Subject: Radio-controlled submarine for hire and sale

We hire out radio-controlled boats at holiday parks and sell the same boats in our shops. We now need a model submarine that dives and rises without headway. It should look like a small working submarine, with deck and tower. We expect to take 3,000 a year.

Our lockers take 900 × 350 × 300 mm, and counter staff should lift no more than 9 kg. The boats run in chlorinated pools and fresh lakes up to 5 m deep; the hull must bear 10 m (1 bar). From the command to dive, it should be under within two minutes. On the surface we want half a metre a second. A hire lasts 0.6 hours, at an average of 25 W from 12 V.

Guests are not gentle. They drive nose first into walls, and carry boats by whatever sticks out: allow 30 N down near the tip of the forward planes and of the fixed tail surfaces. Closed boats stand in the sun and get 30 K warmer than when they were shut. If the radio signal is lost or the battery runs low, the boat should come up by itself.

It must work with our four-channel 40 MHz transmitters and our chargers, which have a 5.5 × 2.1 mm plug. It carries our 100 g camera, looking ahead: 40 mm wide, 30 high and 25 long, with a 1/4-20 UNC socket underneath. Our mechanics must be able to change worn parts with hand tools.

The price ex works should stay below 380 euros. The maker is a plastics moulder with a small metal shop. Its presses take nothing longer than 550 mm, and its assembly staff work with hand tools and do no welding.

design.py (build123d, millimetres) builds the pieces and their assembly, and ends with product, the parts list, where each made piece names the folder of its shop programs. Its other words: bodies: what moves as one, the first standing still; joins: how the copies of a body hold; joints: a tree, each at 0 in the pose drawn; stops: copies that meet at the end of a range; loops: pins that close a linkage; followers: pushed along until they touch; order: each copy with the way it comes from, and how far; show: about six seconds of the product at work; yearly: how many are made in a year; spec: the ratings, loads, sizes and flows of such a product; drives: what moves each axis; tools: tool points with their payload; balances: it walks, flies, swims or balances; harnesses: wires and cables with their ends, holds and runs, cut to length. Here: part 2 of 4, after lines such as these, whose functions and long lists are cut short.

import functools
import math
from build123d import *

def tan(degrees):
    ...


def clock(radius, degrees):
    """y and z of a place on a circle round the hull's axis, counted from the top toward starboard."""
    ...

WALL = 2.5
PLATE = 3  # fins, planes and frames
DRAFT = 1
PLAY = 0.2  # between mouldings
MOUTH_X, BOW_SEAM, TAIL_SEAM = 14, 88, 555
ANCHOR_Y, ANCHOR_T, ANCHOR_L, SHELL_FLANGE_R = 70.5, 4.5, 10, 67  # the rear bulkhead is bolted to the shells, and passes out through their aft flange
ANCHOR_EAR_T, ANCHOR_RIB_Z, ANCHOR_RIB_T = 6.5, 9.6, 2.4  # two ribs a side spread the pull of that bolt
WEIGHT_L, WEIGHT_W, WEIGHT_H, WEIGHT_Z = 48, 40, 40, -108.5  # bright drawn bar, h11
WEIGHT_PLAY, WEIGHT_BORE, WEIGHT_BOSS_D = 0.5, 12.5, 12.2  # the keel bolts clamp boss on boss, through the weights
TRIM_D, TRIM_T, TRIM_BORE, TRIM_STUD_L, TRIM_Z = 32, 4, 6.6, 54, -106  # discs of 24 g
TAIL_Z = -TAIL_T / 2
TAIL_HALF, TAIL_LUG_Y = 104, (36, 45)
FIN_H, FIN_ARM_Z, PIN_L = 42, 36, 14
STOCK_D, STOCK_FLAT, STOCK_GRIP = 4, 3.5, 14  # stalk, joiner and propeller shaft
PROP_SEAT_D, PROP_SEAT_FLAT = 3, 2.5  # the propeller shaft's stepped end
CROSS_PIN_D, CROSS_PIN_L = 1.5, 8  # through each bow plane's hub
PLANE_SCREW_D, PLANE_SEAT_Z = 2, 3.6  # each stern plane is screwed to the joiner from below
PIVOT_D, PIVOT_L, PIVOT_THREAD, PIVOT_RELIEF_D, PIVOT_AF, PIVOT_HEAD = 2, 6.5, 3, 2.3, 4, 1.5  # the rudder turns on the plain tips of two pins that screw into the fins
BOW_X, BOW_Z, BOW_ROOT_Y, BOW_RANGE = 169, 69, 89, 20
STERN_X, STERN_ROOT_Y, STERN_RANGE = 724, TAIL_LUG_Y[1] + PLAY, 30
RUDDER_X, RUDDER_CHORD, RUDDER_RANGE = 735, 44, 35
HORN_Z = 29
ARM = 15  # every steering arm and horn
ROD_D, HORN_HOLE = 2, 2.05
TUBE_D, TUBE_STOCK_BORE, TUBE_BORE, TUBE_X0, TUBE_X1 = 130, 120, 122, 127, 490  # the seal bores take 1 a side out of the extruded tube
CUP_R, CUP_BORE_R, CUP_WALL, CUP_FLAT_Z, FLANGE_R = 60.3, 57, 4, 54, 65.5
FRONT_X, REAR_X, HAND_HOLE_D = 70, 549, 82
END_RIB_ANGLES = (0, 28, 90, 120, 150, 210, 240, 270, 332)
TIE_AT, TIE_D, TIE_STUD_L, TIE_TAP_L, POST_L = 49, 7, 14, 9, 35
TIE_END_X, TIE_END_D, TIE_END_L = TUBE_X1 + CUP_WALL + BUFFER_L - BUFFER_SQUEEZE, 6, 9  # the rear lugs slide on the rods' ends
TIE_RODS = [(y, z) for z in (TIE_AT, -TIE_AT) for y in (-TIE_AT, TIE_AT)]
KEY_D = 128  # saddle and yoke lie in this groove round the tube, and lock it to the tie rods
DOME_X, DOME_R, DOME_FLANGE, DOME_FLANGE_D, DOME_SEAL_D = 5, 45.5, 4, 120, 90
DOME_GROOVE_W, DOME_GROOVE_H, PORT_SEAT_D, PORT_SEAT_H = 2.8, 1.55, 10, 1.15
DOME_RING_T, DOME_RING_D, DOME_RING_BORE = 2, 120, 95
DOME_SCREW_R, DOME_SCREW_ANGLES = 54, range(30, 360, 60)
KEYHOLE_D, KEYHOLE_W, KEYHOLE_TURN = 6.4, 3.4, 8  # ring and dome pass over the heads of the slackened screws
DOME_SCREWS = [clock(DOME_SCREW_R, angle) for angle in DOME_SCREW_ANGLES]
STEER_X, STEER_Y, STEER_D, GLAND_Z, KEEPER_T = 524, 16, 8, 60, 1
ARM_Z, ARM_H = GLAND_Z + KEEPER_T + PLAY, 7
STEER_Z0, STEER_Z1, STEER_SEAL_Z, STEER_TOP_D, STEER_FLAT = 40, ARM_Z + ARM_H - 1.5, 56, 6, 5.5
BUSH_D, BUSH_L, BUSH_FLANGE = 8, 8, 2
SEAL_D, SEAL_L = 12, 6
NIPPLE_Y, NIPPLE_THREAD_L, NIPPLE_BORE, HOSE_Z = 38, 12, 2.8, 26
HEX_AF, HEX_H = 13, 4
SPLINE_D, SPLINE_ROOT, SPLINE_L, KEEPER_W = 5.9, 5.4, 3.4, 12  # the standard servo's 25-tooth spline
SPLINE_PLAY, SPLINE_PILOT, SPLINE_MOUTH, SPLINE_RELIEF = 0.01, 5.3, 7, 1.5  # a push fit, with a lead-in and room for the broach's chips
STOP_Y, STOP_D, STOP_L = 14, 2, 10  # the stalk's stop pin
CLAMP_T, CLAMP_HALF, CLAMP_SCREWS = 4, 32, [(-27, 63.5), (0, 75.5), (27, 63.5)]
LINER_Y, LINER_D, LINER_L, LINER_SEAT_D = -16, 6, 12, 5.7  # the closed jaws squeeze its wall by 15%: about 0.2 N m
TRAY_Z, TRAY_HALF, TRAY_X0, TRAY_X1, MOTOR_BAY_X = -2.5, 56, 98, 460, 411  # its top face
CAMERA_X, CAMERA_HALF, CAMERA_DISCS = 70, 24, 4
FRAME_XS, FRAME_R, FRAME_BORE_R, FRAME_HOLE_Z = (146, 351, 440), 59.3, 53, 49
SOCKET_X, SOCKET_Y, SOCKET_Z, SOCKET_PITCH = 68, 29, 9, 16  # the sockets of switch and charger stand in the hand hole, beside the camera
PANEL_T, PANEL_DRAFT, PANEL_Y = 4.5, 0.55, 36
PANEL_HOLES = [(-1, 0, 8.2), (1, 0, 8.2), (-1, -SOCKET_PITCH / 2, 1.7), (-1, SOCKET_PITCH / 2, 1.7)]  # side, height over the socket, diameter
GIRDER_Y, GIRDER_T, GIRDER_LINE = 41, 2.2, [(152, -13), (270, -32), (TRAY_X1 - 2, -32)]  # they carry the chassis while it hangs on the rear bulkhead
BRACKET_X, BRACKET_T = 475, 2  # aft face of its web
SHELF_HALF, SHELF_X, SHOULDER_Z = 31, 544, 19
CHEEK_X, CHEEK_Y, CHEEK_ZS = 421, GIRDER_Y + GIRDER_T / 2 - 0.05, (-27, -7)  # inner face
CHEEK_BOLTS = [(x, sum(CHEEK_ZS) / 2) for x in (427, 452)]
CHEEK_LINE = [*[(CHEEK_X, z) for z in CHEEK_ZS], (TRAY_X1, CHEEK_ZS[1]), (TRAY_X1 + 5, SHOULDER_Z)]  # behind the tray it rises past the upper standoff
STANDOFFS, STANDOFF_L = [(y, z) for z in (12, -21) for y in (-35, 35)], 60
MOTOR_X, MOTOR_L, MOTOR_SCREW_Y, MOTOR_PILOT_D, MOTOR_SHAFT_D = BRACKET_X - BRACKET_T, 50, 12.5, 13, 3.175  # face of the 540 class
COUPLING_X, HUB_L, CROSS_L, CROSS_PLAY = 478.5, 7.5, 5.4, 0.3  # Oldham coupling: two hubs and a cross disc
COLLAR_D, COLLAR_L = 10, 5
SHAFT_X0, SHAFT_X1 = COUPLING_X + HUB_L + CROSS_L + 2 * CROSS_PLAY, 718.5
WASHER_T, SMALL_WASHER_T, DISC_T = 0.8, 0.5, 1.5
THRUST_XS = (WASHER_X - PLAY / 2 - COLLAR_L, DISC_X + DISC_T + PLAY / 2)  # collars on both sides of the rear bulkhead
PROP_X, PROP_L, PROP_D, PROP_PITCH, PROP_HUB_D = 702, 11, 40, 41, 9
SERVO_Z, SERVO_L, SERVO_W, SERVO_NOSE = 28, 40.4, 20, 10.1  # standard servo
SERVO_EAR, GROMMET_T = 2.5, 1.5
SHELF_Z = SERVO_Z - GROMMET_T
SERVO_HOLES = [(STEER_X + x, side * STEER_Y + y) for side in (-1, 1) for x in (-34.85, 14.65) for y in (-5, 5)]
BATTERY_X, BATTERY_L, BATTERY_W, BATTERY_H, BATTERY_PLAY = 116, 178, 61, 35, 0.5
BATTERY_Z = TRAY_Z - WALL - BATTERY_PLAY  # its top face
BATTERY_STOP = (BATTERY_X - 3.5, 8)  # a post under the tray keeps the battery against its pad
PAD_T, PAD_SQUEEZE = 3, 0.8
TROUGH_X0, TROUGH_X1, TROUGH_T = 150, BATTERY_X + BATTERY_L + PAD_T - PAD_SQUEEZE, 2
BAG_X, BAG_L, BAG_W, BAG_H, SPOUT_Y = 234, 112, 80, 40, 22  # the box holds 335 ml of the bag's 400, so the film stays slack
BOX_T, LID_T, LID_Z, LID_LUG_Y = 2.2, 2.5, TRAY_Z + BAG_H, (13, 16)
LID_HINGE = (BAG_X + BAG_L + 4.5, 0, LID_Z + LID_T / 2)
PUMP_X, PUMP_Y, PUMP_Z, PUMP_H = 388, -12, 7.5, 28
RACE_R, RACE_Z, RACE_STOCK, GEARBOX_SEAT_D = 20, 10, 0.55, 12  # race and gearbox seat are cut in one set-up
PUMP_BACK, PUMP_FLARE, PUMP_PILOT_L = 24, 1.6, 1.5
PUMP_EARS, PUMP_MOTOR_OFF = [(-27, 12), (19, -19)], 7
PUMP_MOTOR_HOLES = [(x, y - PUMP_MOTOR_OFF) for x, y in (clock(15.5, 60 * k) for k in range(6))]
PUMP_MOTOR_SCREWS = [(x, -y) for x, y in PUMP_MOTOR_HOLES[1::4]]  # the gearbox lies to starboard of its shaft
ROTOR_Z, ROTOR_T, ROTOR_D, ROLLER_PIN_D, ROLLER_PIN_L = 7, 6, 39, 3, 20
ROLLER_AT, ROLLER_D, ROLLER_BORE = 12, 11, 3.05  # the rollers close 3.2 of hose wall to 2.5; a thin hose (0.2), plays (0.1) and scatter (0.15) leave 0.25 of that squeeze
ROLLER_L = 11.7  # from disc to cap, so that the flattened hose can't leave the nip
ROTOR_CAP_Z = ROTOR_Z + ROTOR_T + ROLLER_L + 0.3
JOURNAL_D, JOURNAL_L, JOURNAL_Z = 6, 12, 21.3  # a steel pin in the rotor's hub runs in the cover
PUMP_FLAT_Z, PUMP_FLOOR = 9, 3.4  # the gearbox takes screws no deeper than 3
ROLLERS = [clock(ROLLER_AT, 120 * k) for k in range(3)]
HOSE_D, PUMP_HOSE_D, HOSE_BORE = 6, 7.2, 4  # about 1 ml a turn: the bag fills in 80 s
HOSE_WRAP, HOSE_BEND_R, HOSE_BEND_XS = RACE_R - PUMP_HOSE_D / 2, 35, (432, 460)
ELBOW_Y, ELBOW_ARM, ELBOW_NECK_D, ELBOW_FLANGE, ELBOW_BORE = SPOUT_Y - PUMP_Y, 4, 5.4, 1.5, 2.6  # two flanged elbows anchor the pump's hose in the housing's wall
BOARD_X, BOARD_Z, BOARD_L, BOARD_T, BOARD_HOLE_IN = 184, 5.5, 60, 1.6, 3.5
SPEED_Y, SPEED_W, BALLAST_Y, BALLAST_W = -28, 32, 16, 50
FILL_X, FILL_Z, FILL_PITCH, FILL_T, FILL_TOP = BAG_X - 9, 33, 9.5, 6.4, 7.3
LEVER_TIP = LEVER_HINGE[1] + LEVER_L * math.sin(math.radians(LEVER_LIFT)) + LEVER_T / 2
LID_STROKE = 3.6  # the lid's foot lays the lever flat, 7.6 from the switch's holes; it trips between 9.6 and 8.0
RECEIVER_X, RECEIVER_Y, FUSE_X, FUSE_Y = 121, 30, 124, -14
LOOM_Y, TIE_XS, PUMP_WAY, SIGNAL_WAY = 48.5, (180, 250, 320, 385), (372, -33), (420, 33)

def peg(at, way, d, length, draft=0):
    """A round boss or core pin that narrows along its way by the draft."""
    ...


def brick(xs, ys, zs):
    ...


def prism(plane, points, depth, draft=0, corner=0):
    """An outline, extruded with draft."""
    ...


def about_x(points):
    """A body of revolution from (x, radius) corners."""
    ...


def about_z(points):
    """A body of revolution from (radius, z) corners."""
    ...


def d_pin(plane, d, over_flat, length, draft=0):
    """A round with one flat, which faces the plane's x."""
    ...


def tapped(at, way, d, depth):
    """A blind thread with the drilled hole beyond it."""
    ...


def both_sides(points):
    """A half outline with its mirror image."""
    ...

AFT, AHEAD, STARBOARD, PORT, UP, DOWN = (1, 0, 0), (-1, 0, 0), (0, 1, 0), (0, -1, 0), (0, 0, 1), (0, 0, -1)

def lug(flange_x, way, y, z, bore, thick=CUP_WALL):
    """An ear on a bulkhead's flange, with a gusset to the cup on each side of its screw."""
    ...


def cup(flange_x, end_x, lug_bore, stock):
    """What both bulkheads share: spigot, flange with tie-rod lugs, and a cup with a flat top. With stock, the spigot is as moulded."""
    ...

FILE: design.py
def make_rear_bulkhead(stock=0):
    floor = REAR_X - CUP_WALL
    seat = BRACKET_X + STANDOFF_L
    with BuildPart() as bulkhead:
        add(cup(TUBE_X1, REAR_X, TIE_END_D + 2 * PLAY, stock))
        add([lug(TUBE_X1, 1, side * ANCHOR_Y, 0, 4.5, ANCHOR_EAR_T) for side in (-1, 1)])
        rib = prism(Plane.YZ.offset(REAR_X), both_sides([(1.4, 7), (1.4, 52)]), SEAL_L, DRAFT) & prism(Plane.XZ.offset(-2), [(REAR_X, 0), (REAR_X, 60), (REAR_X + SEAL_L - 0.5, 34), (REAR_X + SEAL_L - 0.5, 0)], 4)
        with Locations(*[Rotation(angle, 0, 0) for angle in END_RIB_ANGLES]):  # stiffen the end wall against the water
            add(rib)
        for side in (-1, 1):  # glands of the steering shafts, bosses for test plug and nipple
            add(peg((STEER_X, side * STEER_Y, CUP_FLAT_Z), UP, 20, 0.8, 10))
            add(peg((STEER_X, side * STEER_Y, CUP_FLAT_Z), UP, 14, GLAND_Z - CUP_FLAT_Z, 3))
            add(peg((STEER_X, side * STEER_Y, GLAND_Z), DOWN, STEER_D - 0.6, 12, 3), mode=Mode.SUBTRACT)
            add(peg((floor, side * NIPPLE_Y, HOSE_Z), AHEAD, 12.4, NIPPLE_THREAD_L - CUP_WALL, DRAFT))
            add(peg((REAR_X, side * NIPPLE_Y, HOSE_Z), AHEAD, 4.6, NIPPLE_THREAD_L, DRAFT), mode=Mode.SUBTRACT)
        add(peg((STEER_X, 0, CUP_FLAT_Z), UP, 7, GLAND_Z - CUP_FLAT_Z, 3))
        add([peg((floor, 0, 0), AHEAD, 14, BUSH_L - CUP_WALL, 3), peg((REAR_X, 0, 0), AFT, 18, SEAL_L, 3)])  # shaft line
        add([peg((REAR_X, 0, 0), AHEAD, BUSH_D - 0.6, BUSH_L, 3), peg((REAR_X + SEAL_L, 0, 0), AHEAD, SEAL_D - 0.6, SEAL_L, 5)], mode=Mode.SUBTRACT)
        for y, z in STANDOFFS:  # blind bosses for M4 inserts
            add(peg((floor, y, z), AHEAD, 10.4, floor - seat, DRAFT))
            add(peg((seat, y, z), AFT, 5, floor - seat), mode=Mode.SUBTRACT)
        if not stock:
            for side in (-1, 1):
                add([peg((STEER_X, side * STEER_Y, GLAND_Z), DOWN, STEER_D, 12), peg((STEER_X, side * STEER_Y, GLAND_Z), DOWN, STEER_D + 1, 1, 45)], mode=Mode.SUBTRACT)
                add([peg((REAR_X, side * NIPPLE_Y, HOSE_Z), AHEAD, d, depth) for d, depth in ((6, NIPPLE_THREAD_L), (PORT_SEAT_D, PORT_SEAT_H))], mode=Mode.SUBTRACT)
            add(tapped((STEER_X, 0, GLAND_Z), DOWN, 3, 6), mode=Mode.SUBTRACT)
            add([peg((REAR_X, 0, 0), AHEAD, BUSH_D, BUSH_L), peg((REAR_X, 0, 0), AFT, SEAL_D, SEAL_L)], mode=Mode.SUBTRACT)  # bush from inside, lip seal 4 x 12 x 6 from outside
    return bulkhead.part


def dome_body(inset=0):
    r, centre = DOME_R - inset, DOME_X + DOME_R
    with BuildPart() as body:
        with BuildSketch():
            with BuildLine():
                crown = CenterArc((centre, 0), r, 180, -88)
                Polyline(crown @ 1, (FRONT_X, r + 0.7), (FRONT_X, 0), crown @ 0)
            make_face()
        revolve(axis=Axis.X)
    return body.part


def make_dome():
    with BuildPart() as dome:
        add(dome_body())
        add(peg((FRONT_X, 0, 0), AHEAD, DOME_FLANGE_D, DOME_FLANGE, 2))
        add(dome_body(PLATE), mode=Mode.SUBTRACT)
        with BuildSketch(Plane.YZ.offset(FRONT_X)):
            with Locations(*DOME_SCREWS):
                Circle(KEYHOLE_D / 2)
        extrude(amount=-DOME_FLANGE, taper=-DRAFT, mode=Mode.SUBTRACT)
    return dome.part


def keyhole(angle):
    """Where the screw sits, and the eye that passes its head."""
    return [Vector(clock(DOME_SCREW_R, angle + turn)) for turn in (0, KEYHOLE_TURN)]


def make_dome_ring():
    """Spreads the screws' load over the dome's whole flange."""
    with BuildPart() as ring:
        with BuildSketch():
            Circle(DOME_RING_D / 2)
            Circle(DOME_RING_BORE / 2, mode=Mode.SUBTRACT)
            for angle in DOME_SCREW_ANGLES:
                seat, eye = keyhole(angle)
                SlotCenterPoint((seat + eye) / 2, seat, KEYHOLE_W, mode=Mode.SUBTRACT)
                with Locations(eye):
                    Circle(KEYHOLE_D / 2, mode=Mode.SUBTRACT)
        extrude(amount=DOME_RING_T)
    return ring.part


def nipple_line():
    """Radius and height, from the strainer's knurled spigot over hexagon and M6 thread to the barb."""
    end = -NIPPLE_THREAD_L
    return [(2.6, 10), (3, 9.6), (3, HEX_H)], [(3, 0), (3, end + 0.6), (2.4, end), (2.1, end), (2.1, end - 6), (2.4, end - 6), (1.9, end - 9)]


def make_nipple():
    outside, inside = nipple_line()
    with BuildPart() as nipple:
        add(about_z([(0, outside[0][1]), *outside, *inside, (0, inside[-1][1])]))
        with BuildSketch():
            RegularPolygon(HEX_AF / 2, 6, major_radius=False)
        extrude(amount=HEX_H)
        add(about_z([(2.4, 0), (3.5, 0), (3.5, -1.5), (2.4, -1.5)]), mode=Mode.SUBTRACT)  # thread relief
        Hole(NIPPLE_BORE / 2)
    return nipple.part


def make_test_plug():
    with BuildPart() as plug:
        add(about_z([(0, 0), *nipple_line()[1][:3], (0, -NIPPLE_THREAD_L)]))
        with BuildSketch():
            RegularPolygon(HEX_AF / 2, 6, major_radius=False)
        extrude(amount=HEX_H)
        add(about_z([(2.4, 0), (3.5, 0), (3.5, -1.5), (2.4, -1.5)]), mode=Mode.SUBTRACT)  # thread relief
    return plug.part


def make_strainer():
    with BuildPart() as strainer:
        add(about_z([(3, 0), (4.5, 0), (4.3, 10), (0, 10), (0, 8.8), (2.92, 8.8)]))
        with BuildSketch(Plane.XY.offset(10)):
            with PolarLocations(1.9, 5):
                Circle(0.6)
        extrude(amount=-2, mode=Mode.SUBTRACT)
    return strainer.part


def make_keel_weight():
    with BuildPart() as weight:
        Box(WEIGHT_L, WEIGHT_W, WEIGHT_H)
        with Locations(Plane.XZ):
            Hole(WEIGHT_BORE / 2)
    return weight.part


def make_trim_weight():
    with BuildPart() as weight:
        add(peg((0, 0, 0), UP, TRIM_D, TRIM_T))
        Hole(TRIM_BORE / 2)
    return weight.part


# ---------------------------------------------------------------- chassis

def board_holes(width):
    return [(u * (BOARD_L / 2 - BOARD_HOLE_IN), v * (width / 2 - BOARD_HOLE_IN)) for u in (-1, 1) for v in (-1, 1)]


BOARD_SCREWS = [(BOARD_X + u, y + v) for y, width in ((SPEED_Y, SPEED_W), (BALLAST_Y, BALLAST_W)) for u, v in board_holes(width)]
FILL_SCREW_YS = [side * FILL_PITCH / 2 for side in (-1, 1)]
FUSE_SCREW = (FUSE_X, FUSE_Y + 10)


def bag_box(drilled):
    """Four walls round the bag, with ribs for the fill switch ahead and lugs for the lid's pins aft."""
    hinge_x, _, hinge_z = LID_HINGE
    inner, outer = LID_LUG_Y
    with BuildPart() as box:
        for grow, draft, mode in ((BOX_T, 0.55, Mode.ADD), (0, -0.55, Mode.SUBTRACT)):
            with BuildSketch(Plane((BAG_X + BAG_L / 2, 0, TRAY_Z))):
                RectangleRounded(BAG_L + 2 * grow, BAG_W + 2 * grow, 6 + grow)
            extrude(amount=BAG_H, taper=draft, mode=mode)
        with BuildSketch(Plane((BAG_X + BAG_L, SPOUT_Y, HOSE_Z - 3))):  # slot for the spout
            Rectangle(8, 5.5)
        extrude(amount=BAG_H, taper=-DRAFT, mode=Mode.SUBTRACT)
        with BuildSketch(Plane((FILL_X - 0.34, 0, TRAY_Z))):
            with Locations(*[(0, y) for y in FILL_SCREW_YS]):
                Rectangle(8.2, 4.8, align=(Align.MIN, Align.CENTER))
        extrude(amount=BAG_H - 0.5, taper=0.55)
        with BuildSketch(Plane((hinge_x, 0, TRAY_Z))):
            with GridLocations(0, inner + outer, 1, 2):
                Rectangle(7, outer - inner + 0.8)
        extrude(amount=hinge_z + 3 - TRAY_Z, taper=0.55)
        if drilled:
            add([peg((FILL_X - 1, y, FILL_Z), AFT, 1.7, 8.3) for y in FILL_SCREW_YS], mode=Mode.SUBTRACT)
            add(peg((hinge_x, -outer - 1, hinge_z), STARBOARD, 2 + PLAY, 2 * outer + 2), mode=Mode.SUBTRACT)
    return box.part


def socket_plane(side):
    """The front of a socket's panel, which leans back by its draft."""
    return Plane((SOCKET_X, side * SOCKET_Y, SOCKET_Z), STARBOARD, (-1, 0, tan(PANEL_DRAFT)))


def socket_panel(side):
    spread, inner, top = (SOCKET_Z - TRAY_Z) * tan(PANEL_DRAFT), CAMERA_HALF - 2, SOCKET_Z + SOCKET_PITCH / 2 + 3.5
    with BuildPart() as panel:
        with BuildSketch(Plane((SOCKET_X + PANEL_T / 2, side * (inner + PANEL_Y) / 2, TRAY_Z))):
            Rectangle(PANEL_T + 2 * spread, PANEL_Y - inner)
        extrude(amount=top - TRAY_Z, taper=PANEL_DRAFT)
        chamfer(panel.edges().filter_by(Axis.X).group_by(Axis.Z)[-1], 4)
    return panel.part


def girders():
    (start, shallow), _, (stop, deep) = GIRDER_LINE
    under = TRAY_Z - WALL
    with BuildPart() as pair:
        with BuildSketch(Plane(((start + stop) / 2, 0, under))):
            with GridLocations(0, 2 * GIRDER_Y, 1, 2):
                RectangleRounded(stop - start, GIRDER_T, 0.8)
        extrude(amount=deep - under, taper=0.55)
        add(prism(Plane.XZ.offset(-TRAY_HALF), [(start - 1, shallow), GIRDER_LINE[1], (start - 1, deep - 1)], 2 * TRAY_HALF), mode=Mode.SUBTRACT)
    return pair.part


def make_tray(drilled=True):
    under = TRAY_Z - WALL
    nose, tip = FRAME_XS[0] - 2, CAMERA_X - 18
    with BuildPart() as tray:
        with BuildSketch(Plane.XY.offset(under)) as plan:
            Polygon((tip, -CAMERA_HALF), (nose, -CAMERA_HALF), (nose, -TRAY_HALF), (TRAY_X1, -TRAY_HALF), (TRAY_X1, -21), (MOTOR_BAY_X, -21), (MOTOR_BAY_X, 21), (TRAY_X1, 21), (TRAY_X1, TRAY_HALF), (nose, TRAY_HALF), (nose, 48), (TRAY_X0, 48), (TRAY_X0, CAMERA_HALF), (tip, CAMERA_HALF), align=None)
            with Locations((SOCKET_X + PANEL_T / 2, 0)):
                Rectangle(PANEL_T + 6, 2 * PANEL_Y + 1)
            fillet(plan.vertices().filter_by(lambda corner: corner.X != MOTOR_BAY_X), 1.5)
            fillet(plan.vertices().filter_by(lambda corner: corner.X == MOTOR_BAY_X), 8)
            with Locations((PUMP_X, PUMP_Y + PUMP_MOTOR_OFF)):
                Circle(19.5, mode=Mode.SUBTRACT)
            with Locations((CAMERA_X, 0)):
                Circle(TRIM_BORE / 2, mode=Mode.SUBTRACT)
            with Locations(BATTERY_STOP):
                Circle(2.2, mode=Mode.SUBTRACT)
            with Locations(*[(x, side * LOOM_Y + gap) for x in TIE_XS for side in (-1, 1) for gap in (-3, 3)]):  # bridges for cable ties
                Rectangle(5, 2, mode=Mode.SUBTRACT)
            with Locations(PUMP_WAY, SIGNAL_WAY):  # ways for the leads of pump and leak probe
                SlotOverall(20, 9, mode=Mode.SUBTRACT)
        extrude(amount=WALL)
        add(girders())  # they also locate the battery's trough
        with BuildSketch(Plane.XY.offset(TRAY_Z)):  # fences of the camera's seat, which stiffen the nose
            for start, stop, y in ((tip + 2, TROUGH_X0, 1.5 - CAMERA_HALF), (tip + 2, TRAY_X0 + 3, CAMERA_HALF - 1.5), (TRAY_X0 + 2, TROUGH_X0, 45)):
                with Locations(((start + stop) / 2, y)):
                    Rectangle(stop - start, 1.8)
        extrude(amount=5, taper=DRAFT)
        add([bag_box(drilled), socket_panel(-1), socket_panel(1)])
        posts = [(*at, BOARD_Z, 5.4, 1.7, 8) for at in BOARD_SCREWS] + [(PUMP_X + x, PUMP_Y + y, PUMP_Z, 7, 2.4, PUMP_Z - under) for x, y in PUMP_EARS] + [(*FUSE_SCREW, BOARD_Z, 7, 2.3, 8)]
        for x, y, top, d, pilot, depth in posts:
            add(peg((x, y, TRAY_Z), UP, d, top - TRAY_Z, DRAFT))
            add(peg((x, y, top), DOWN, pilot, depth, 0.5), mode=Mode.SUBTRACT)
        if drilled:
            add([peg((x, -TRAY_HALF, z), STARBOARD, 3.2, 2 * TRAY_HALF) for x, z in CHEEK_BOLTS], mode=Mode.SUBTRACT)
            add([socket_plane(side) * peg((0, v, 1), DOWN, d, PANEL_T + 2) for side, v, d in PANEL_HOLES], mode=Mode.SUBTRACT)
    return tray.part


def lid_pins(side):
    return peg((LID_HINGE[0], side * (LID_LUG_Y[1] + 1 - PIN_L), LID_HINGE[2]), (0, side, 0), 1.97, 80)


LEG_X0, LEG_X1, LEG_Y = FILL_X - FILL_T - 1, FILL_X - 0.8, 12


def lid_leg_taper():
    return prism(Plane((0, 0, LID_Z), AFT, DOWN), [(LEG_X0, 0), (LEG_X0, -20), (LEG_X1, -20), (LEG_X1, 0)], 20, DRAFT)


def make_bag_lid():
    """Lies on the box until the full bag lifts it. Its foot then presses the fill switch's lever, and its heel stops on the switch's case."""
    hinge_x, _, hinge_z = LID_HINGE
    knuckle, foot, heel = LID_LUG_Y[0] - 0.3, FILL_Z - LEVER_TIP, FILL_Z - FILL_TOP - LID_STROKE
    with BuildPart() as lid:
        with BuildSketch(Plane.XY.offset(LID_Z)):
            with Locations((BAG_X + BAG_L / 2 - 1.5, 0)):
                RectangleRounded(BAG_L + 1, BAG_W + 3, 6)
            with Locations((hinge_x - 4, 0)):
                Rectangle(8, 2 * knuckle)
            with Locations((LEG_X0, LEG_Y)):
                Rectangle(BAG_X - LEG_X0, 12, align=Align.MIN)
        extrude(amount=LID_T)
        add(peg((hinge_x, -knuckle, hinge_z), STARBOARD, 5, 2 * knuckle))
        leg = prism(Plane.YZ.offset(LEG_X0), [(LEG_Y, LID_Z), (11.6, heel), (8.4, heel), (8.3, foot), (4, foot), (4, foot - LID_T), (14.1, foot - LID_T), (14.5, LID_Z)], LEG_X1 - LEG_X0)
        add(leg & lid_leg_taper())
        add(prism(Plane.XY.offset(LID_Z + LID_T), [(LEG_X0 + 0.5, LEG_Y + 0.5), (BAG_X + BAG_L - 8, LEG_Y + 0.5), (BAG_X + BAG_L - 8, LEG_Y + 2.5), (LEG_X0 + 0.5, LEG_Y + 2.5)], 7, DRAFT))  # carries the leg
        add([lid_pins(side) for side in (-1, 1)], mode=Mode.SUBTRACT)
    return lid.part


def trough_room():
    half, floor = BATTERY_W / 2 + BATTERY_PLAY, BATTERY_Z - BATTERY_H
    return prism(Plane.XY.offset(floor), [(TROUGH_X0 - 5, -half), (TROUGH_X1 - 0.17, -half), (TROUGH_X1 - 0.17, half), (TROUGH_X0 - 5, half)], BATTERY_H + BATTERY_PLAY, -0.55)


def make_battery_trough():
    """Cemented under the tray; the battery slides in from the bow."""
    rim, half, back = TRAY_Z - WALL, BATTERY_W / 2 + BATTERY_PLAY + TROUGH_T + 0.3, TROUGH_X1 + TROUGH_T + 0.2
    with BuildPart() as trough:
        add(prism(Plane((0, 0, rim), AFT, DOWN), [(TROUGH_X0, -half), (back, -half), (back, half), (TROUGH_X0, half)], BATTERY_PLAY + BATTERY_H + TROUGH_T, 0.55))
        fillet(trough.faces().sort_by(Axis.Z)[0].edges().sort_by(Axis.X)[1:], TROUGH_T)
        add(brick((TROUGH_X0, back + 5), (1.4 - GIRDER_Y, GIRDER_Y - 1.4), (rim - TROUGH_T, rim)))
        add(trough_room(), mode=Mode.SUBTRACT)
    return trough.part


def make_tray_frame():
    with BuildPart() as frame:
        with BuildSketch(Plane.YZ):
            Circle(FRAME_R)
            Circle(FRAME_BORE_R, mode=Mode.SUBTRACT)
            with Locations((0, TRAY_Z - WALL / 2)):  # notches for the tray's edges
                Rectangle(2 * TRAY_HALF + PLAY, WALL + PLAY, mode=Mode.SUBTRACT)
            with GridLocations(0, 2 * FRAME_HOLE_Z + 4, 1, 2):  # eyes for aerial and leak probe
                RectangleRounded(12, 12, 3)
            with Locations((0, FRAME_HOLE_Z)):
                Circle(0.85, mode=Mode.SUBTRACT)
            with Locations((0, FRAME_HOLE_Z - 3)):
                Rectangle(1.2, 6, mode=Mode.SUBTRACT)
        extrude(amount=PLATE)
        add(peg((0, 0, -FRAME_HOLE_Z), AHEAD, 5.4, 4, DRAFT))
        add(peg((-4, 0, -FRAME_HOLE_Z), AFT, 1.8, 4 + PLATE, 0.5), mode=Mode.SUBTRACT)
    return frame.part


def servo_window(side):
    """The opening for a servo's case, with the notch that passes its lead."""
    aft, half = STEER_X + SERVO_NOSE + 0.5, SERVO_W / 2 + 0.5
    return [(x, side * STEER_Y - y) for y, x in both_sides([(half, aft - SERVO_L - 1), (half, aft), (1.8, aft), (1.8, aft + 2)])]


def make_drive_bracket():
    """A web for the motor, with a shelf bent aft for the servos and two cheeks bent forward for the tray's girders."""
    t = BRACKET_T
    web, shelf, cheek = BRACKET_X - t / 2, SHELF_Z - t / 2, CHEEK_Y + t / 2
    with BuildPart() as bracket:
        with BuildSketch(Plane.XZ):
            with BuildLine():
                FilletPolyline((web, SHOULDER_Z), (web, shelf), (SHELF_X, shelf), radius=1.5 * t)
            trace(line_width=t)
        extrude(amount=SHELF_HALF, both=True)
        with BuildSketch(Plane.XY.offset(CHEEK_ZS[0])):
            with BuildLine():
                FilletPolyline((CHEEK_X, -cheek), (web, -cheek), (web, cheek), (CHEEK_X, cheek), radius=1.5 * t)
            trace(line_width=t)
        extrude(amount=SHOULDER_Z - CHEEK_ZS[0], dir=UP)
        add(prism(Plane.XZ.offset(-TRAY_HALF), [*CHEEK_LINE[1:], (CHEEK_X, SHOULDER_Z)], 2 * TRAY_HALF), mode=Mode.SUBTRACT)
        add([peg((x, -TRAY_HALF, z), STARBOARD, 3.4, 2 * TRAY_HALF) for x, z in CHEEK_BOLTS], mode=Mode.SUBTRACT)
        with BuildSketch(Plane.YZ.offset(MOTOR_X)):
            Circle(MOTOR_PILOT_D / 2 + 0.1)
            with GridLocations(2 * MOTOR_SCREW_Y, 0, 2, 1):
                Circle(1.7)
            with Locations(*STANDOFFS):
                Circle(2.25)
        extrude(amount=SHELF_X - MOTOR_X, mode=Mode.SUBTRACT)
        with BuildSketch(Plane.XY.offset(SHELF_Z)):
            for side in (-1, 1):
                Polygon(*servo_window(side), align=None)
            with Locations(*SERVO_HOLES):
                Circle(1.7)
        extrude(amount=-t, mode=Mode.SUBTRACT)
    return bracket.part


def make_battery_pad():
    with BuildPart() as pad:
        with BuildSketch():
            RectangleRounded(BATTERY_H - 6, BATTERY_W - 6, 3)
        extrude(amount=PAD_T)
    return pad.part


def bare_board(width):
    with BuildPart() as board:
        with BuildSketch():
            Rectangle(BOARD_L, width)
            with Locations(*board_holes(width)):
                Circle(1.35, mode=Mode.SUBTRACT)
        extrude(amount=BOARD_T)
    return board.part


def make_speed_board():
    return bare_board(SPEED_W)


def make_ballast_board():
    return bare_board(BALLAST_W)


# ---------------------------------------------------------------- roller pump

def pump_outline(grow=0):
    """The pocket's floor as moulded; its sides flare toward the elbows."""
    radius, back = RACE_R - RACE_STOCK + grow, PUMP_BACK + grow
    with BuildSketch() as outline:
        with BuildLine():
            ThreePointArc((-radius, 0), (0, -radius), (radius, 0))
            Polyline((radius, 0), (radius + PUMP_FLARE, back), (-radius - PUMP_FLARE, back), (-radius, 0))
        make_face()
    return outline.sketch


def pump_ears(width=8.4, reach=6):
    """Slots that run from the two screws toward the rotor."""
    with BuildSketch() as ears:
        for ear in map(Vector, PUMP_EARS):
            SlotCenterPoint(ear - ear.normalized() * reach / 2, ear, width)
    return ears.sketch


def make_pump_housing(machined=True):
    level, slot = HOSE_Z - PUMP_Z, ELBOW_NECK_D + 0.1
    with BuildPart() as housing:
        extrude(pump_outline(PLATE), PUMP_H, dir=UP, taper=-0.6)
        extrude(pump_ears().moved(Pos(0, 0, PUMP_H)), PUMP_H, dir=DOWN, taper=0.6)
        extrude(pump_ears(3.3, 2.4), PUMP_H, dir=UP, taper=-0.6, mode=Mode.SUBTRACT)
        extrude(pump_outline().moved(Pos(0, 0, PUMP_FLOOR)), PUMP_H, dir=UP, taper=-0.6, mode=Mode.SUBTRACT)
        with BuildSketch(Plane((0, PUMP_BACK + PLATE / 2, level - ELBOW_NECK_D / 2))):  # slots for the elbows' necks
            with GridLocations(2 * HOSE_WRAP, 0, 2, 1):
                Rectangle(slot, 2 * PLATE)
        extrude(amount=PUMP_H, taper=-0.6, mode=Mode.SUBTRACT)
        with BuildSketch():
            Circle((GEARBOX_SEAT_D if machined else GEARBOX_SEAT_D - 1) / 2)
            with Locations(*PUMP_MOTOR_SCREWS):
                Circle(1.7)
        extrude(amount=PUMP_FLOOR, mode=Mode.SUBTRACT)
        if machined:
            add(peg((0, 0, RACE_Z), UP, 2 * RACE_R, PUMP_H), mode=Mode.SUBTRACT)
    return housing.part


def make_pump_cover():
    """Its pilot sits in the race and centres the rotor's outer bearing; two tongues shut the elbows in."""
    pilot = RACE_R - 0.03
    with BuildPart() as cover:
        with BuildSketch():
            add([pump_outline(PLATE + 0.3), pump_ears()])
            with Locations(*PUMP_EARS):
                Circle(1.6, mode=Mode.SUBTRACT)
        extrude(amount=WALL, dir=UP)
        with BuildSketch():
            Circle(pilot)
            with GridLocations(HOSE_WRAP, 0, 2, 1):
                Rectangle(2, PUMP_BACK + 0.25, align=(Align.CENTER, Align.MIN))
            Circle(pilot - 2, mode=Mode.SUBTRACT)
        extrude(amount=-PUMP_PILOT_L)
        chamfer(cover.faces().sort_by(Axis.Z)[0].outer_wire().edges(), 0.3)
        with BuildSketch(Plane((0, PUMP_BACK + PLATE / 2 + PLAY, 0))):
            with GridLocations(2 * HOSE_WRAP, 0, 2, 1):
                Rectangle(ELBOW_NECK_D - PLAY, PLATE - 0.6)
        extrude(amount=HOSE_Z + ELBOW_NECK_D / 2 + 0.1 - PUMP_Z - PUMP_H, taper=DRAFT)
        add(peg((0, 0, WALL), UP, JOURNAL_D + 4, WALL, DRAFT))
        Hole((JOURNAL_D + 0.1) / 2)
    return cover.part


def make_pump_rotor():
    """A disc that reaches to the race and keeps the hose up, with bosses for three steel pins."""
    disc, top = ROTOR_T - WALL, ROTOR_CAP_Z + WALL - ROTOR_Z
    with BuildPart() as rotor:
        add(peg((0, 0, disc), UP, ROTOR_D, WALL))
        add([peg((0, 0, ROTOR_T), UP, 11.6, ROLLER_L + 0.3, 0.55), peg((0, 0, top), DOWN, 10, WALL), peg((0, 0, disc), DOWN, 10.6, disc, DRAFT)])
        for x, y in ROLLERS:
            add(peg((x, y, disc), DOWN, 8, disc, DRAFT))
            add(peg((x, y, 0), UP, ROLLER_PIN_D - 0.08, ROTOR_T), mode=Mode.SUBTRACT)
        seat = PUMP_FLAT_Z - ROTOR_Z  # the drafted bore closes on the end of the gear motor's 6 mm D shaft
        add([peg((0, 0, seat), DOWN, 6.4, seat, -5), d_pin(Plane((0, 0, seat), PORT, UP), 6.26, 5.76, JOURNAL_Z - PUMP_FLAT_Z, 0.55)], mode=Mode.SUBTRACT)
        add(peg((0, 0, JOURNAL_Z - ROTOR_Z), UP, JOURNAL_D - 0.08, JOURNAL_L), mode=Mode.SUBTRACT)
    return rotor.part


def make_rotor_cap():
    """Pressed down to the hub's shoulder, it holds the upper ends of the roller pins."""
    with BuildPart() as cap:
        with BuildSketch():
            Circle(ROLLER_AT - 2)
            with Locations(*ROLLERS):
                Circle(4.8)
                Circle((ROLLER_PIN_D - 0.08) / 2, mode=Mode.SUBTRACT)
            Circle(5.05, mode=Mode.SUBTRACT)
        extrude(amount=WALL)
    return cap.part


def barb_line(start):
    """Length and radius of a tail for 4 mm hose."""
    return [(start, 2.2), (start + 6, 2.2), (start + 6, 2.45), (start + 9, 2.1), (start + 9, 0)]


def elbow_pins():
    return [peg((-ELBOW_BORE / 2, 0, 0), AFT, ELBOW_BORE, 60), peg((0, 0, 0), PORT, ELBOW_BORE - 0.2, 60)]


def make_pump_elbow():
    """The long leg has a flange on each side of the housing's wall."""
    inner = ELBOW_Y - PUMP_BACK
    outer, neck = inner - PLATE - 0.3, ELBOW_NECK_D / 2
    with BuildPart() as elbow:
        add(about_x([(-3.2, 0), (-3.2, 3.2), (outer - ELBOW_FLANGE, 3.2), (outer - ELBOW_FLANGE, 4), (outer, 4), (outer, neck), (inner, neck), (inner, 4), (inner + ELBOW_FLANGE, 4), *barb_line(inner + ELBOW_FLANGE)]), rotation=(0, 0, -90))
        add(about_x([(0, 0), (0, 2.9), (ELBOW_ARM, 2.9), *barb_line(ELBOW_ARM)]))
        add(elbow_pins(), mode=Mode.SUBTRACT)
    return elbow.part


def make_pump_roller():
    with BuildPart() as roller:
        add(peg((0, 0, 0), UP, ROLLER_D, ROLLER_L))
        chamfer(roller.edges().filter_by(GeomType.CIRCLE), 0.4)
        Hole(ROLLER_BORE / 2)
    return roller.part


# ---------------------------------------------------------------- shaft line and controls

def stock_bar(length, flats):
    """A 4 mm shaft along z with chamfered ends; its flats face +x."""
    with BuildPart() as bar:
        add(peg((0, 0, 0), UP, STOCK_D, length))
        chamfer(bar.edges().filter_by(GeomType.CIRCLE), 0.4)
        for span in flats:
            add(brick((STOCK_FLAT - STOCK_D / 2, STOCK_D), (-STOCK_D, STOCK_D), span), mode=Mode.SUBTRACT)
    return bar.part


SHAFT_L, STALK_L, JOINER_L = SHAFT_X1 - SHAFT_X0, 2 * (BOW_ROOT_Y + STOCK_GRIP), 2 * (STERN_ROOT_Y + STOCK_GRIP)
HORN_Y = TAIL_LUG_Y[0] - PLAY - ARM_H
PROP_SHOULDER = PROP_X - SMALL_WASHER_T - SHAFT_X0
SHAFT_FLATS = [(0, HUB_L), (THRUST_XS[0] - SHAFT_X0, THRUST_XS[0] - SHAFT_X0 + COLLAR_L)]
PROP_FLAT = (PROP_SHOULDER + 0.3, SHAFT_L)
STALK_FLATS = [(0, STOCK_GRIP + COLLAR_L), (STALK_L - STOCK_GRIP - COLLAR_L, STALK_L)]
JOINER_FLATS = [(0, STOCK_GRIP), (JOINER_L / 2 + HORN_Y + 1, JOINER_L / 2 + HORN_Y + ARM_H - 1), (JOINER_L - STOCK_GRIP, JOINER_L)]


def cross_pin_places(length):
    return STOCK_GRIP / 2, length - STOCK_GRIP / 2


def plane_stock(length, flats, cross_hole):
    with BuildPart() as stock:
        add(stock_bar(length, flats))
        add([peg((0, STOCK_D, z), PORT, cross_hole, 2 * STOCK_D) for z in cross_pin_places(length)], mode=Mode.SUBTRACT)
    return stock.part


def prop_seat_line():
    """Radius and height, from the M3 tip to the shoulder that the propeller is tightened against."""
    seat, r = PROP_SEAT_D / 2, STOCK_D / 2
    return [(seat - 0.4, SHAFT_L), (seat, SHAFT_L - 0.4), (seat, PROP_SHOULDER), (r - 0.1, PROP_SHOULDER), (r, PROP_SHOULDER - 0.4)]


def make_propeller_shaft():
    """Aft of the bulkhead the 4 mm bar is plain, so the seal's lips pass no flat and no thread."""
    with BuildPart() as shaft:
        add(about_z([(0, SHAFT_L), *prop_seat_line(), (STOCK_D / 2, 0.4), (STOCK_D / 2 - 0.4, 0), (0, 0)]))
        for floor, span in [*[(STOCK_FLAT - STOCK_D / 2, span) for span in SHAFT_FLATS], (PROP_SEAT_FLAT - PROP_SEAT_D / 2, PROP_FLAT)]:
            add(brick((floor, STOCK_D), (-STOCK_D, STOCK_D), span), mode=Mode.SUBTRACT)
    return shaft.part


def make_bow_stalk():
    with BuildPart() as stalk:
        add(plane_stock(STALK_L, STALK_FLATS, CROSS_PIN_D))
        add(peg((STOCK_D, 0, STALK_L / 2 + STOP_Y), AHEAD, STOP_D, 2 * STOCK_D), mode=Mode.SUBTRACT)
    return stalk.part


def make_plane_joiner():
    return plane_stock(JOINER_L, JOINER_FLATS, PLANE_SCREW_D)


def make_shaft_collar():
    with BuildPart() as collar:
        add(peg((0, 0, 0), UP, COLLAR_D, COLLAR_L))
        Hole((STOCK_D + 0.03) / 2)
        chamfer(collar.edges().filter_by(GeomType.CIRCLE), 0.3)
        add(peg((0, 0, COLLAR_L / 2), AFT, 3, COLLAR_D), mode=Mode.SUBTRACT)
    return collar.part


def helicoid(sweep, root, tip):
    """A slab that follows the propeller's pitch; root and tip are its lower and upper face there."""
    with BuildPart() as slab:
        for k in range(-3, 4):
            angle = sweep * k / 3
            with BuildSketch(Plane.XZ.rotated((0, 0, angle))):
                z = PROP_L / 2 + PROP_PITCH * angle / 360
                Polygon((3, z + root[0]), (22, z + tip[0]), (22, z + tip[1]), (3, z + root[1]), align=None)
        loft()
    return slab.part


def blade_outline():
    with BuildPart() as outline:
        with BuildSketch(Plane.XY.offset(-2)):
            with BuildLine():
                tip = CenterArc((PROP_D / 2 - 6.8, 0), 6.8, -120, 240)
                Polyline(tip @ 1, (3.2, 1.9), (3.2, -1.9), tip @ 0)
            make_face()
        extrude(amount=PROP_L + 4)
    return outline.part


def make_propeller():
    blade = helicoid(42, (-1.5, 1.5), (-0.6, 0.6)) & blade_outline()
    hub = PROP_HUB_D / 2
    with BuildPart() as propeller:
        add(about_z([(0, 0), (hub - 0.1, 0), (hub, PROP_L / 2), (hub - 0.1, PROP_L), (0, PROP_L)]))
        with PolarLocations(0, 3, start_angle=60):
            add(blade)
        add(d_pin(Plane.XY, PROP_SEAT_D + 0.1, PROP_SEAT_FLAT + 0.1, PROP_L), mode=Mode.SUBTRACT)
    return propeller.part


def steering_shaft_line():
    """Radius and height from the top down, with the groove for a 1.5 mm cord."""
    r, top = STEER_D / 2 - 0.04, STEER_TOP_D / 2
    return [(top - 0.3, STEER_Z1), (top, STEER_Z1 - 0.3), (top, GLAND_Z - PLAY), (r, GLAND_Z - PLAY), (r, STEER_SEAL_Z + 1), (2.8, STEER_SEAL_Z + 1), (2.8, STEER_SEAL_Z - 1), (r, STEER_SEAL_Z - 1), (r, STEER_Z0 + 0.3), (r - 0.3, STEER_Z0)]


def spline_outline(play=0):
    return [clock((SPLINE_ROOT if k % 2 else SPLINE_D) / 2 + play, 7.2 * k) for k in range(50)]


def make_steering_shaft():
    with BuildPart() as shaft:
        add(about_z([(0, STEER_Z1), *steering_shaft_line(), (0, STEER_Z0)]))
        add(brick((STEER_FLAT - STEER_TOP_D / 2, 5), (-5, 5), (ARM_Z, STEER_Z1)), mode=Mode.SUBTRACT)
        add(prism(Plane.XY.offset(STEER_Z0), spline_outline(SPLINE_PLAY), SPLINE_L), mode=Mode.SUBTRACT)
        add([peg((0, 0, STEER_Z0), UP, SPLINE_PILOT, SPLINE_L + SPLINE_RELIEF), peg((0, 0, STEER_Z0), UP, SPLINE_MOUTH, 1, 45)], mode=Mode.SUBTRACT)
        add(tapped((0, 0, STEER_Z1), DOWN, 3, 6), mode=Mode.SUBTRACT)
    return shaft.part


def rudder_pin_line():
    """Radius and height, from the plain tip over the thread to the head."""
    tip, r, shank = PIVOT_D / 2, PIVOT_THREAD / 2, FIN_ARM_Z - FIN_H
    return [(tip - 0.3, shank - PIVOT_L), (tip, shank - PIVOT_L + 0.3), (tip, shank), (r, shank + 0.5), (r, 0)]

def make_rudder_pin():
    with BuildPart() as pin:
        add(about_z([(0, rudder_pin_line()[0][1]), *rudder_pin_line(), (0, 0)]))
        with BuildSketch():
            RegularPolygon(PIVOT_AF / 2, 6, major_radius=False)
        extrude(amount=PIVOT_HEAD)
        add(about_z([(PIVOT_RELIEF_D / 2, 0), (2, 0), (2, -1.5), (PIVOT_RELIEF_D / 2, -1.5)]), mode=Mode.SUBTRACT)  # thread relief
    return pin.part


def make_shaft_keeper():
    with BuildPart() as keeper:
        with BuildSketch():
            SlotCenterToCenter(2 * STEER_Y, KEEPER_W, rotation=90)
            Circle(1.7, mode=Mode.SUBTRACT)
            with GridLocations(0, 2 * STEER_Y, 1, 2):
                Circle(STEER_TOP_D / 2 + PLAY, mode=Mode.SUBTRACT)
        extrude(amount=KEEPER_T)
    return keeper.part


def lever(hub_d):
    """A hub along z with an arm toward +x."""
    with BuildPart() as body:
        add(peg((0, 0, ARM_H), DOWN, hub_d, ARM_H, DRAFT))
        with BuildSketch(Plane.XY.offset(ARM_H)):
            Polygon((0, -4.5), (ARM, -3.2), (ARM, 3.2), (0, 4.5), align=None)
            with Locations((ARM, 0)):
                Circle(3.2)
                Circle((ROD_D + PLAY) / 2, mode=Mode.SUBTRACT)
        extrude(amount=-PLATE)
    return body.part


def make_steering_arm():
    with BuildPart() as arm:
        add(lever(10.5))
        add(d_pin(Plane.XY, STEER_TOP_D + 0.1, STEER_FLAT + 0.1, STEER_Z1 - ARM_Z), mode=Mode.SUBTRACT)
        Hole(1.6)
    return arm.part


def make_plane_horn(drilled=True):
    with BuildPart() as horn:
        add(lever(11.5))
        add(prism(Plane((0, 0, ARM_H), AHEAD, DOWN), both_sides([(3.5, 0), (3.5, 8.2)]), ARM_H, DRAFT))  # two diameters of thread
        Hole(STOCK_D / 2 + 0.05)
        if drilled:
            add(peg((0, 0, ARM_H / 2), STARBOARD, 3, 9), mode=Mode.SUBTRACT)
    return horn.part


def stalk_seat():
    """The stalk's bearing, with the pocket for its rubber liner."""
    return peg((0, -60, BOW_Z), STARBOARD, STOCK_D + PLAY, 120) + peg((0, LINER_Y - LINER_L / 2 - 1, BOW_Z), STARBOARD, LINER_SEAT_D, LINER_L + 2)


def clamp_jaw(outline, way, bore):
    """A plate with half of the stalk's seat; the two jaws are screwed face to face."""
    root = STOP_D / 2 / math.cos(math.radians(BOW_RANGE))
    window = [(way * x, side * (root + x * tan(BOW_RANGE))) for x, side in ((0, -1), (CLAMP_T + 1, -1), (CLAMP_T + 1, 1), (0, 1))]
    with BuildPart() as jaw:
        add(prism(Plane((0, 0, 0), (0, way, 0), (way, 0, 0)), both_sides([*outline, (CLAMP_HALF, 74), (8, 80)]), CLAMP_T, DRAFT))
        for y, half, high in ((LINER_Y, LINER_L / 2 + 1, 3.5), (STOP_Y, 3, 4.5)):  # pads behind the liner's pocket and round the stop's window
            add(prism(Plane((way * CLAMP_T, y, BOW_Z), (0, way, 0), (way, 0, 0)), both_sides([(half, -high), (half, high)]), 1, 30))
        add(peg((0, 0, 0), (way, 0, 0), bore, 6, -DRAFT), mode=Mode.SUBTRACT)
        add(stalk_seat(), mode=Mode.SUBTRACT)
        add(prism(Plane((0, STOP_Y + 1.2, BOW_Z), AFT, PORT), window, 2.4), mode=Mode.SUBTRACT)  # the stop pin lands flat in this window
        for y, z in CLAMP_SCREWS:
            add(peg((0, y, z), (way, 0, 0), 3.3, 5, -DRAFT), mode=Mode.SUBTRACT)
    return jaw.part


EYE_L = BOW_X - TUBE_X0 - POST_L  # clamped between a tie rod's shoulder and its post
EYE_LINE = [(44, 38), (53, 42), (57, 50), (50, 57)]


def rod_eyes(d, draft):
    return [peg((0, y, z), AHEAD, d, EYE_L, draft) for y, z in TIE_RODS[:2]]


def make_stalk_saddle():
    with BuildPart() as saddle:
        add(clamp_jaw([*EYE_LINE, (41, 63.5), (CLAMP_HALF, 63.5)], -1, KEY_D + PLAY))
        add(rod_eyes(8, DRAFT))
        add(rod_eyes(4.2, -DRAFT), mode=Mode.SUBTRACT)
    return saddle.part


def make_rod_yoke():
    """Carries the two lower tie rods, as the saddle does the upper ones."""
    with BuildPart() as yoke:
        add(prism(Plane((0, 0, 0), PORT, AHEAD), both_sides([*EYE_LINE, clock(72, 28), clock(72, 9)]), CLAMP_T, DRAFT))
        add(peg((0, 0, 0), AHEAD, KEY_D + PLAY, 6, -DRAFT), mode=Mode.SUBTRACT)
        add(rod_eyes(8, DRAFT))
        add(rod_eyes(4.2, -DRAFT), mode=Mode.SUBTRACT)
    return yoke.part


def make_stalk_clamp():
    with BuildPart() as clamp:
        add(clamp_jaw([(CLAMP_HALF, 50)], 1, TUBE_D + 1))
        with BuildSketch(Plane.YZ.offset(CLAMP_T)):  # ribs keep the nuts from turning
            with Locations(*CLAMP_SCREWS):
                with GridLocations(7.4, 0, 2, 1):
                    Rectangle(1.6, 3)
        extrude(amount=2, taper=DRAFT)
    return clamp.part


ARM_TOP, BALL_H, LINK_L, LINK_GRIP, ROD_BEND_R = ARM_Z + ARM_H, 5, 14, 7, 4
ARM_BALL = (STEER_X, STEER_Y + ARM, ARM_TOP + BALL_H)
HORN_BALL = (STERN_X, HORN_Y + ARM_H + BALL_H, TAIL_Z + ARM)
RUDDER_BALL = (STEER_X, -STEER_Y - ARM, ARM_TOP + BALL_H)
RUDDER_ROD = [(STEER_X + LINK_L - LINK_GRIP, *RUDDER_BALL[1:]), (STEER_X + LINK_L + 3, *RUDDER_BALL[1:]), (TAIL_SEAM - 1, -30, 82.5), (678, -16, HORN_Z + 8), (RUDDER_X, -ARM, HORN_Z + 7), (RUDDER_X, -ARM, HORN_Z - 4)]
PLANE_ROD = [(STEER_X + LINK_L - LINK_GRIP, *ARM_BALL[1:]), (STEER_X + LINK_L + 3, *ARM_BALL[1:]), (TAIL_SEAM + 1, 31, 83), (682, 30, 18), (692, *HORN_BALL[1:]), (STERN_X - LINK_L + LINK_GRIP, *HORN_BALL[1:])]


def bent_rod(corners):
    with BuildPart() as rod:
        with BuildLine() as path:
            FilletPolyline(*corners, radius=ROD_BEND_R)
        with BuildSketch(Plane(origin=corners[0], z_dir=Vector(corners[1]) - Vector(corners[0]))):
            Circle(ROD_D / 2)
        sweep(path=path.wire())
    return rod.part


def make_rudder_rod():
    return bent_rod(RUDDER_ROD)


def make_plane_rod():
    return bent_rod(PLANE_ROD)


# ---------------------------------------------------------------- bought units and standard parts

def make_screw(d, length, tapping=False):
    """Pan head with a cross recess."""
    head, high = {2: (4, 1.6), 2.2: (4.2, 1.8), 2.9: (5.5, 2.4), 3: (5.6, 2.4), 4: (8, 3.1), 5: (9.5, 3.7), 6: (12, 4.6)}[d]
    tip, point = (0.1 * d, 0.8 * d) if tapping else (0.38 * d, 0.12 * d)
    with BuildPart() as screw:
        add(about_z([(0, -length), (tip, -length), (d / 2, point - length), (d / 2, 0), (head / 2, 0), (head / 2, high / 2), (0.3 * head, high), (0, high)]))
        with BuildSketch(Plane.XY.offset(high)):
            Rectangle(head / 2, 0.2 * d)
            Rectangle(0.2 * d, head / 2)
        extrude(amount=-high / 2, mode=Mode.SUBTRACT)
    return screw.part


def make_set_screw(length=4):
    with BuildPart() as screw:
        add(about_z([(0, -length), (1.15, -length), (1.5, 0.35 - length), (1.5, 0), (0, 0)]))
        with BuildSketch():
            RegularPolygon(0.75, 6, major_radius=False)
        extrude(amount=-1.5, mode=Mode.SUBTRACT)
    return screw.part


def make_locknut(d):
    flats, high, ring = {2: (4, 1.6, 0.6), 3: (5.5, 2.4, 1.6), 5: (8, 4.7, 1.5), 6: (10, 5.2, 1.8)}[d]
    with BuildPart() as nut:
        with BuildSketch():
            RegularPolygon(flats / 2, 6, major_radius=False)
        extrude(amount=high)
        add(peg((0, 0, high), UP, 0.94 * flats, ring, 15))
        Hole(d / 2)
    return nut.part


def make_nut(d, flats, high):
    with BuildPart() as nut:
        with BuildSketch():
            RegularPolygon(flats / 2, 6, major_radius=False)
        extrude(amount=high)
        Hole(d / 2)
    return nut.part


def make_ring(bore, outside, length):
    """Washers, sleeves and hose clips."""
    return about_z([(bore / 2, 0), (outside / 2, 0), (outside / 2, length), (bore / 2, length)])


def make_o_ring(bore, cord):
    with BuildPart() as ring:
        Torus((bore + cord) / 2, cord / 2)
    return ring.part


def make_trim_stud():
    return about_z([(0, 0), (3, 0), (3, 0.6 - TRIM_STUD_L), (2.4, -TRIM_STUD_L), (0, -TRIM_STUD_L)])


def make_insert(d, length):
    # its knurl is left off
    return about_z([(d / 2, 0), (d / 2 + 0.5, 0), (d / 2 + 0.5, -length), (d / 2, -length)])


def make_spring_pin(d, length):
    # drawn closed, as fitted; free, it is 0.2 to 0.4 larger than its hole
    with BuildPart() as pin:
        Cylinder(d / 2, length)
        chamfer(pin.edges().filter_by(GeomType.CIRCLE), 0.1 * d)
        Hole(0.3 * d)
        with Locations((0, -d / 2, 0)):
            Box(0.12 * d, d, length, mode=Mode.SUBTRACT)
    return pin.part


def make_dowel(d, length):
    # a knurl is left off
    return about_z([(0, 0), (0.4 * d, 0), (d / 2, 0.1 * d), (d / 2, length - 0.1 * d), (0.4 * d, length), (0, length)])


def make_post():
    with BuildPart() as post:
        with BuildSketch():
            RegularPolygon(3.5, 6, major_radius=False)
        extrude(amount=POST_L)
        add([peg((0, 0, 0), UP, 4, 10), peg((0, 0, POST_L), DOWN, 4, 10)], mode=Mode.SUBTRACT)
    return post.part


def make_coupling_hub(bore, tongue_angle):
    with BuildPart() as hub:
        with BuildSketch(Plane.XY.offset(HUB_L)):
            Circle(COLLAR_D / 2)
            Rectangle(COLLAR_D + 1, 3, rotation=tongue_angle, mode=Mode.INTERSECT)
        extrude(amount=2)
        add(peg((0, 0, 0), UP, COLLAR_D, HUB_L))
        Hole(bore / 2)
        add(peg((0, 0, HUB_L / 2), AFT, 3, COLLAR_D), mode=Mode.SUBTRACT)
    return hub.part


def make_coupling_disc():
    with BuildPart() as disc:
        add(peg((0, 0, 0), UP, COLLAR_D, CROSS_L))
        Box(3, COLLAR_D, 4, mode=Mode.SUBTRACT)
        with Locations((0, 0, CROSS_L)):
            Box(COLLAR_D, 3, 4, mode=Mode.SUBTRACT)
    return disc.part


def make_standoff():
    with BuildPart() as standoff:
        with BuildSketch():
            RegularPolygon(3.5, 6, major_radius=False)
        extrude(amount=STANDOFF_L)
        add(peg((0, 0, 0), DOWN, 4, 6))
        add(peg((0, 0, STANDOFF_L), DOWN, 4, 9), mode=Mode.SUBTRACT)
    return standoff.part


def make_bush(d=BUSH_D, length=BUSH_L, flange=BUSH_FLANGE, oversize=0):
    bore, r, rim, end = STOCK_D / 2 + 0.03, (d + oversize) / 2, d / 2 + 2, flange - length
    return about_z([(bore, flange - 0.5), (bore + 0.5, flange), (rim, flange), (rim, 0), (r, 0), (r, end + 0.5), (r - 0.2, end), (bore, end)])


def make_servo_grommet():
    # one piece with the brass eyelet that its screw clamps
    top = SERVO_EAR + GROMMET_T
    return about_z([(1.55, -GROMMET_T), (3.7, -GROMMET_T), (3.7, 0), (2.2, 0), (2.2, SERVO_EAR), (3.7, SERVO_EAR), (3.7, top), (1.55, top)])


def make_shaft_seal():
    """The sprung lip faces the water; grease fills the room between it and the second lip."""
    lip, seat = STOCK_D / 2, SEAL_D / 2 + 0.02
    return about_z([(lip, 0), (seat, 0), (seat, SEAL_L), (4.8, SEAL_L), (4.8, 2), (3.4, 2), (3.4, SEAL_L - 0.5), (2.3, SEAL_L - 0.5), (lip, SEAL_L - 1), (lip, SEAL_L - 1.6), (2.5, 1.5), (lip, 0.5)])


def make_capacitor():
    """A ceramic disc, soldered between a motor's tag and the bearing boss of its can."""
    with BuildPart() as capacitor:
        add(peg((0, -1.2, 7.5), STARBOARD, 6, 2.4))
        fillet(capacitor.edges().filter_by(GeomType.CIRCLE), 0.8)
        add([peg((side * 2.4, 0, -1.5), UP, 0.5, 9) for side in (-1, 1)])
    return capacitor.part


def make_drive_motor():
    with BuildPart() as motor:
        add(about_z([(0, -MOTOR_L - 3), (6.5, -MOTOR_L - 3), (6.5, -MOTOR_L), (17.4, -MOTOR_L), (17.4, 7 - MOTOR_L), (17.9, 7 - MOTOR_L), (17.9, -0.9), (17, 0), (MOTOR_PILOT_D / 2, 0), (MOTOR_PILOT_D / 2, 4.5), (1.61, 4.5), (1.61, -5.5), (0, -5.5)]))
        with Locations((-12, 0, -MOTOR_L - 3), (12, 0, -MOTOR_L - 3)):  # terminals
            Box(0.4, 3.6, 6)
        with Locations((-MOTOR_SCREW_Y, 0, 0), (MOTOR_SCREW_Y, 0, 0)):
            Hole(1.5, 3.5)
        with Locations((0, -18, -12), (0, 18, -12)):  # vents
            Box(12, 4, 12, mode=Mode.SUBTRACT)
    return motor.part


def make_drive_motor_shaft():
    with BuildPart() as shaft:
        add(peg((0, 0, -5.4), UP, MOTOR_SHAFT_D, 18.4))
    return shaft.part


def make_pump_motor():
    with BuildPart() as motor:
        with Locations((0, -PUMP_MOTOR_OFF, 0)):
            add(about_z([(0, 0), (18.5, 0), (18.5, -3), (18.2, -3), (18.2, -21), (18.5, -21), (18.5, -22), (17.25, -22), (17.25, -52.8), (0, -52.8)]))
            fillet(motor.edges().filter_by(GeomType.CIRCLE).group_by(Axis.Z)[0], 2)
            add(peg((0, 0, -52.8), DOWN, 11, 2.5))
            with Locations((-11, 0, -55.8), (11, 0, -55.8)):  # terminals
                Box(0.4, 3, 6)
        add(peg((0, 0, 0), UP, 12, 6))
        add(peg((0, 0, -6), UP, 6.06, 12), mode=Mode.SUBTRACT)
        with Locations(*PUMP_MOTOR_HOLES):
            Hole(1.5, 3)
    return motor.part


def make_pump_motor_shaft():
    with BuildPart() as shaft:
        add(peg((0, 0, -5.9), UP, 6, 26.9))
        chamfer(shaft.edges().group_by(Axis.Z)[-1], 0.5)
        add(brick((-4, 4), (2.5, 4), (PUMP_FLAT_Z, 22)), mode=Mode.SUBTRACT)
    return shaft.part


def make_servo():
    middle = SERVO_NOSE - SERVO_L / 2
    with BuildPart() as case:
        with BuildSketch(Plane((middle, 0, -26.7))):
            RectangleRounded(SERVO_L, SERVO_W, 1)
        extrude(amount=36.7)
        with BuildSketch(Plane((middle, 0, 0))):  # ears
            RectangleRounded(54.5, SERVO_W, 1.6)
            with GridLocations(49.5, 10, 2, 2):
                Circle(2.2, mode=Mode.SUBTRACT)
        extrude(amount=SERVO_EAR)
        add([peg((0, 0, 10), UP, 13, 1.6), peg((-8, 0, 10), UP, 10, 1.6)])
        add(peg((0, 0, 9.6), UP, 6.1, 2), mode=Mode.SUBTRACT)
    return case.part


def make_servo_output():
    with BuildPart() as output:
        add(peg((0, 0, 9.6), UP, SPLINE_D, 2.2))
        add(prism(Plane.XY.offset(11.8), spline_outline(), SPLINE_L + 0.2))
        add(peg((0, 0, 12), UP, 3, SPLINE_L), mode=Mode.SUBTRACT)
    return output.part


BATTERY_TABS = [(16, -BATTERY_W / 2 - 4, z) for z in (-9, -24)]  # plus, minus


def make_battery():
    with BuildPart() as battery:
        add(brick((0, BATTERY_L), (-BATTERY_W / 2, BATTERY_W / 2), (-BATTERY_H, 0)))
        fillet(battery.edges().filter_by(Axis.Y), 2)
        for x, y, z in BATTERY_TABS:  # 4.8 mm tabs
            add([brick((x, x + 8), (y - 0.4, y + 0.4), (z - 2.4, z + 2.4)), brick((x + 8, x + 8.8), (y - 0.4, y + 5), (z - 2.4, z + 2.4))])
    return battery.part


def make_ballast_bag():
    spout = (BAG_L - 6, SPOUT_Y, HOSE_Z - TRAY_Z)
    skins = [brick((t, BAG_L - t), (t - BAG_W / 2, BAG_W / 2 - t), (t, BAG_H - t)) for t in (0, 0.6)]
    with BuildPart() as bag:
        add(skins[0].fillet(8, skins[0].edges()))
        add(peg(spout, AFT, HOSE_BORE + 0.2, 13))
        add(peg((BAG_L + 7, *spout[1:]), AFT, HOSE_BORE + 0.8, 3, 9))  # barb
        add([skins[1].fillet(7.4, skins[1].edges()), peg(spout, AFT, NIPPLE_BORE, 16)], mode=Mode.SUBTRACT)
    return bag.part


HOSE_X0, HOSE_X1 = PUMP_X + HOSE_WRAP + ELBOW_ARM, REAR_X - NIPPLE_THREAD_L - 0.5
BAG_HOSE_X0, BAG_HOSE_X1 = BAG_X + BAG_L + 2.5, PUMP_X - HOSE_WRAP - ELBOW_ARM
PUMP_HOSE_END = PUMP_BACK - ELBOW_FLANGE


def make_hose():
    with BuildPart() as hose:
        with BuildLine() as path:
            FilletPolyline((HOSE_X0, SPOUT_Y), (HOSE_BEND_XS[0], SPOUT_Y), (HOSE_BEND_XS[1], NIPPLE_Y), (HOSE_X1, NIPPLE_Y), radius=HOSE_BEND_R)
        with BuildSketch(Plane((HOSE_X0, SPOUT_Y, 0), UP, AFT)):
            Circle(HOSE_D / 2)
            Circle(HOSE_BORE / 2, mode=Mode.SUBTRACT)
        sweep(path=path.wire())
    return hose.part
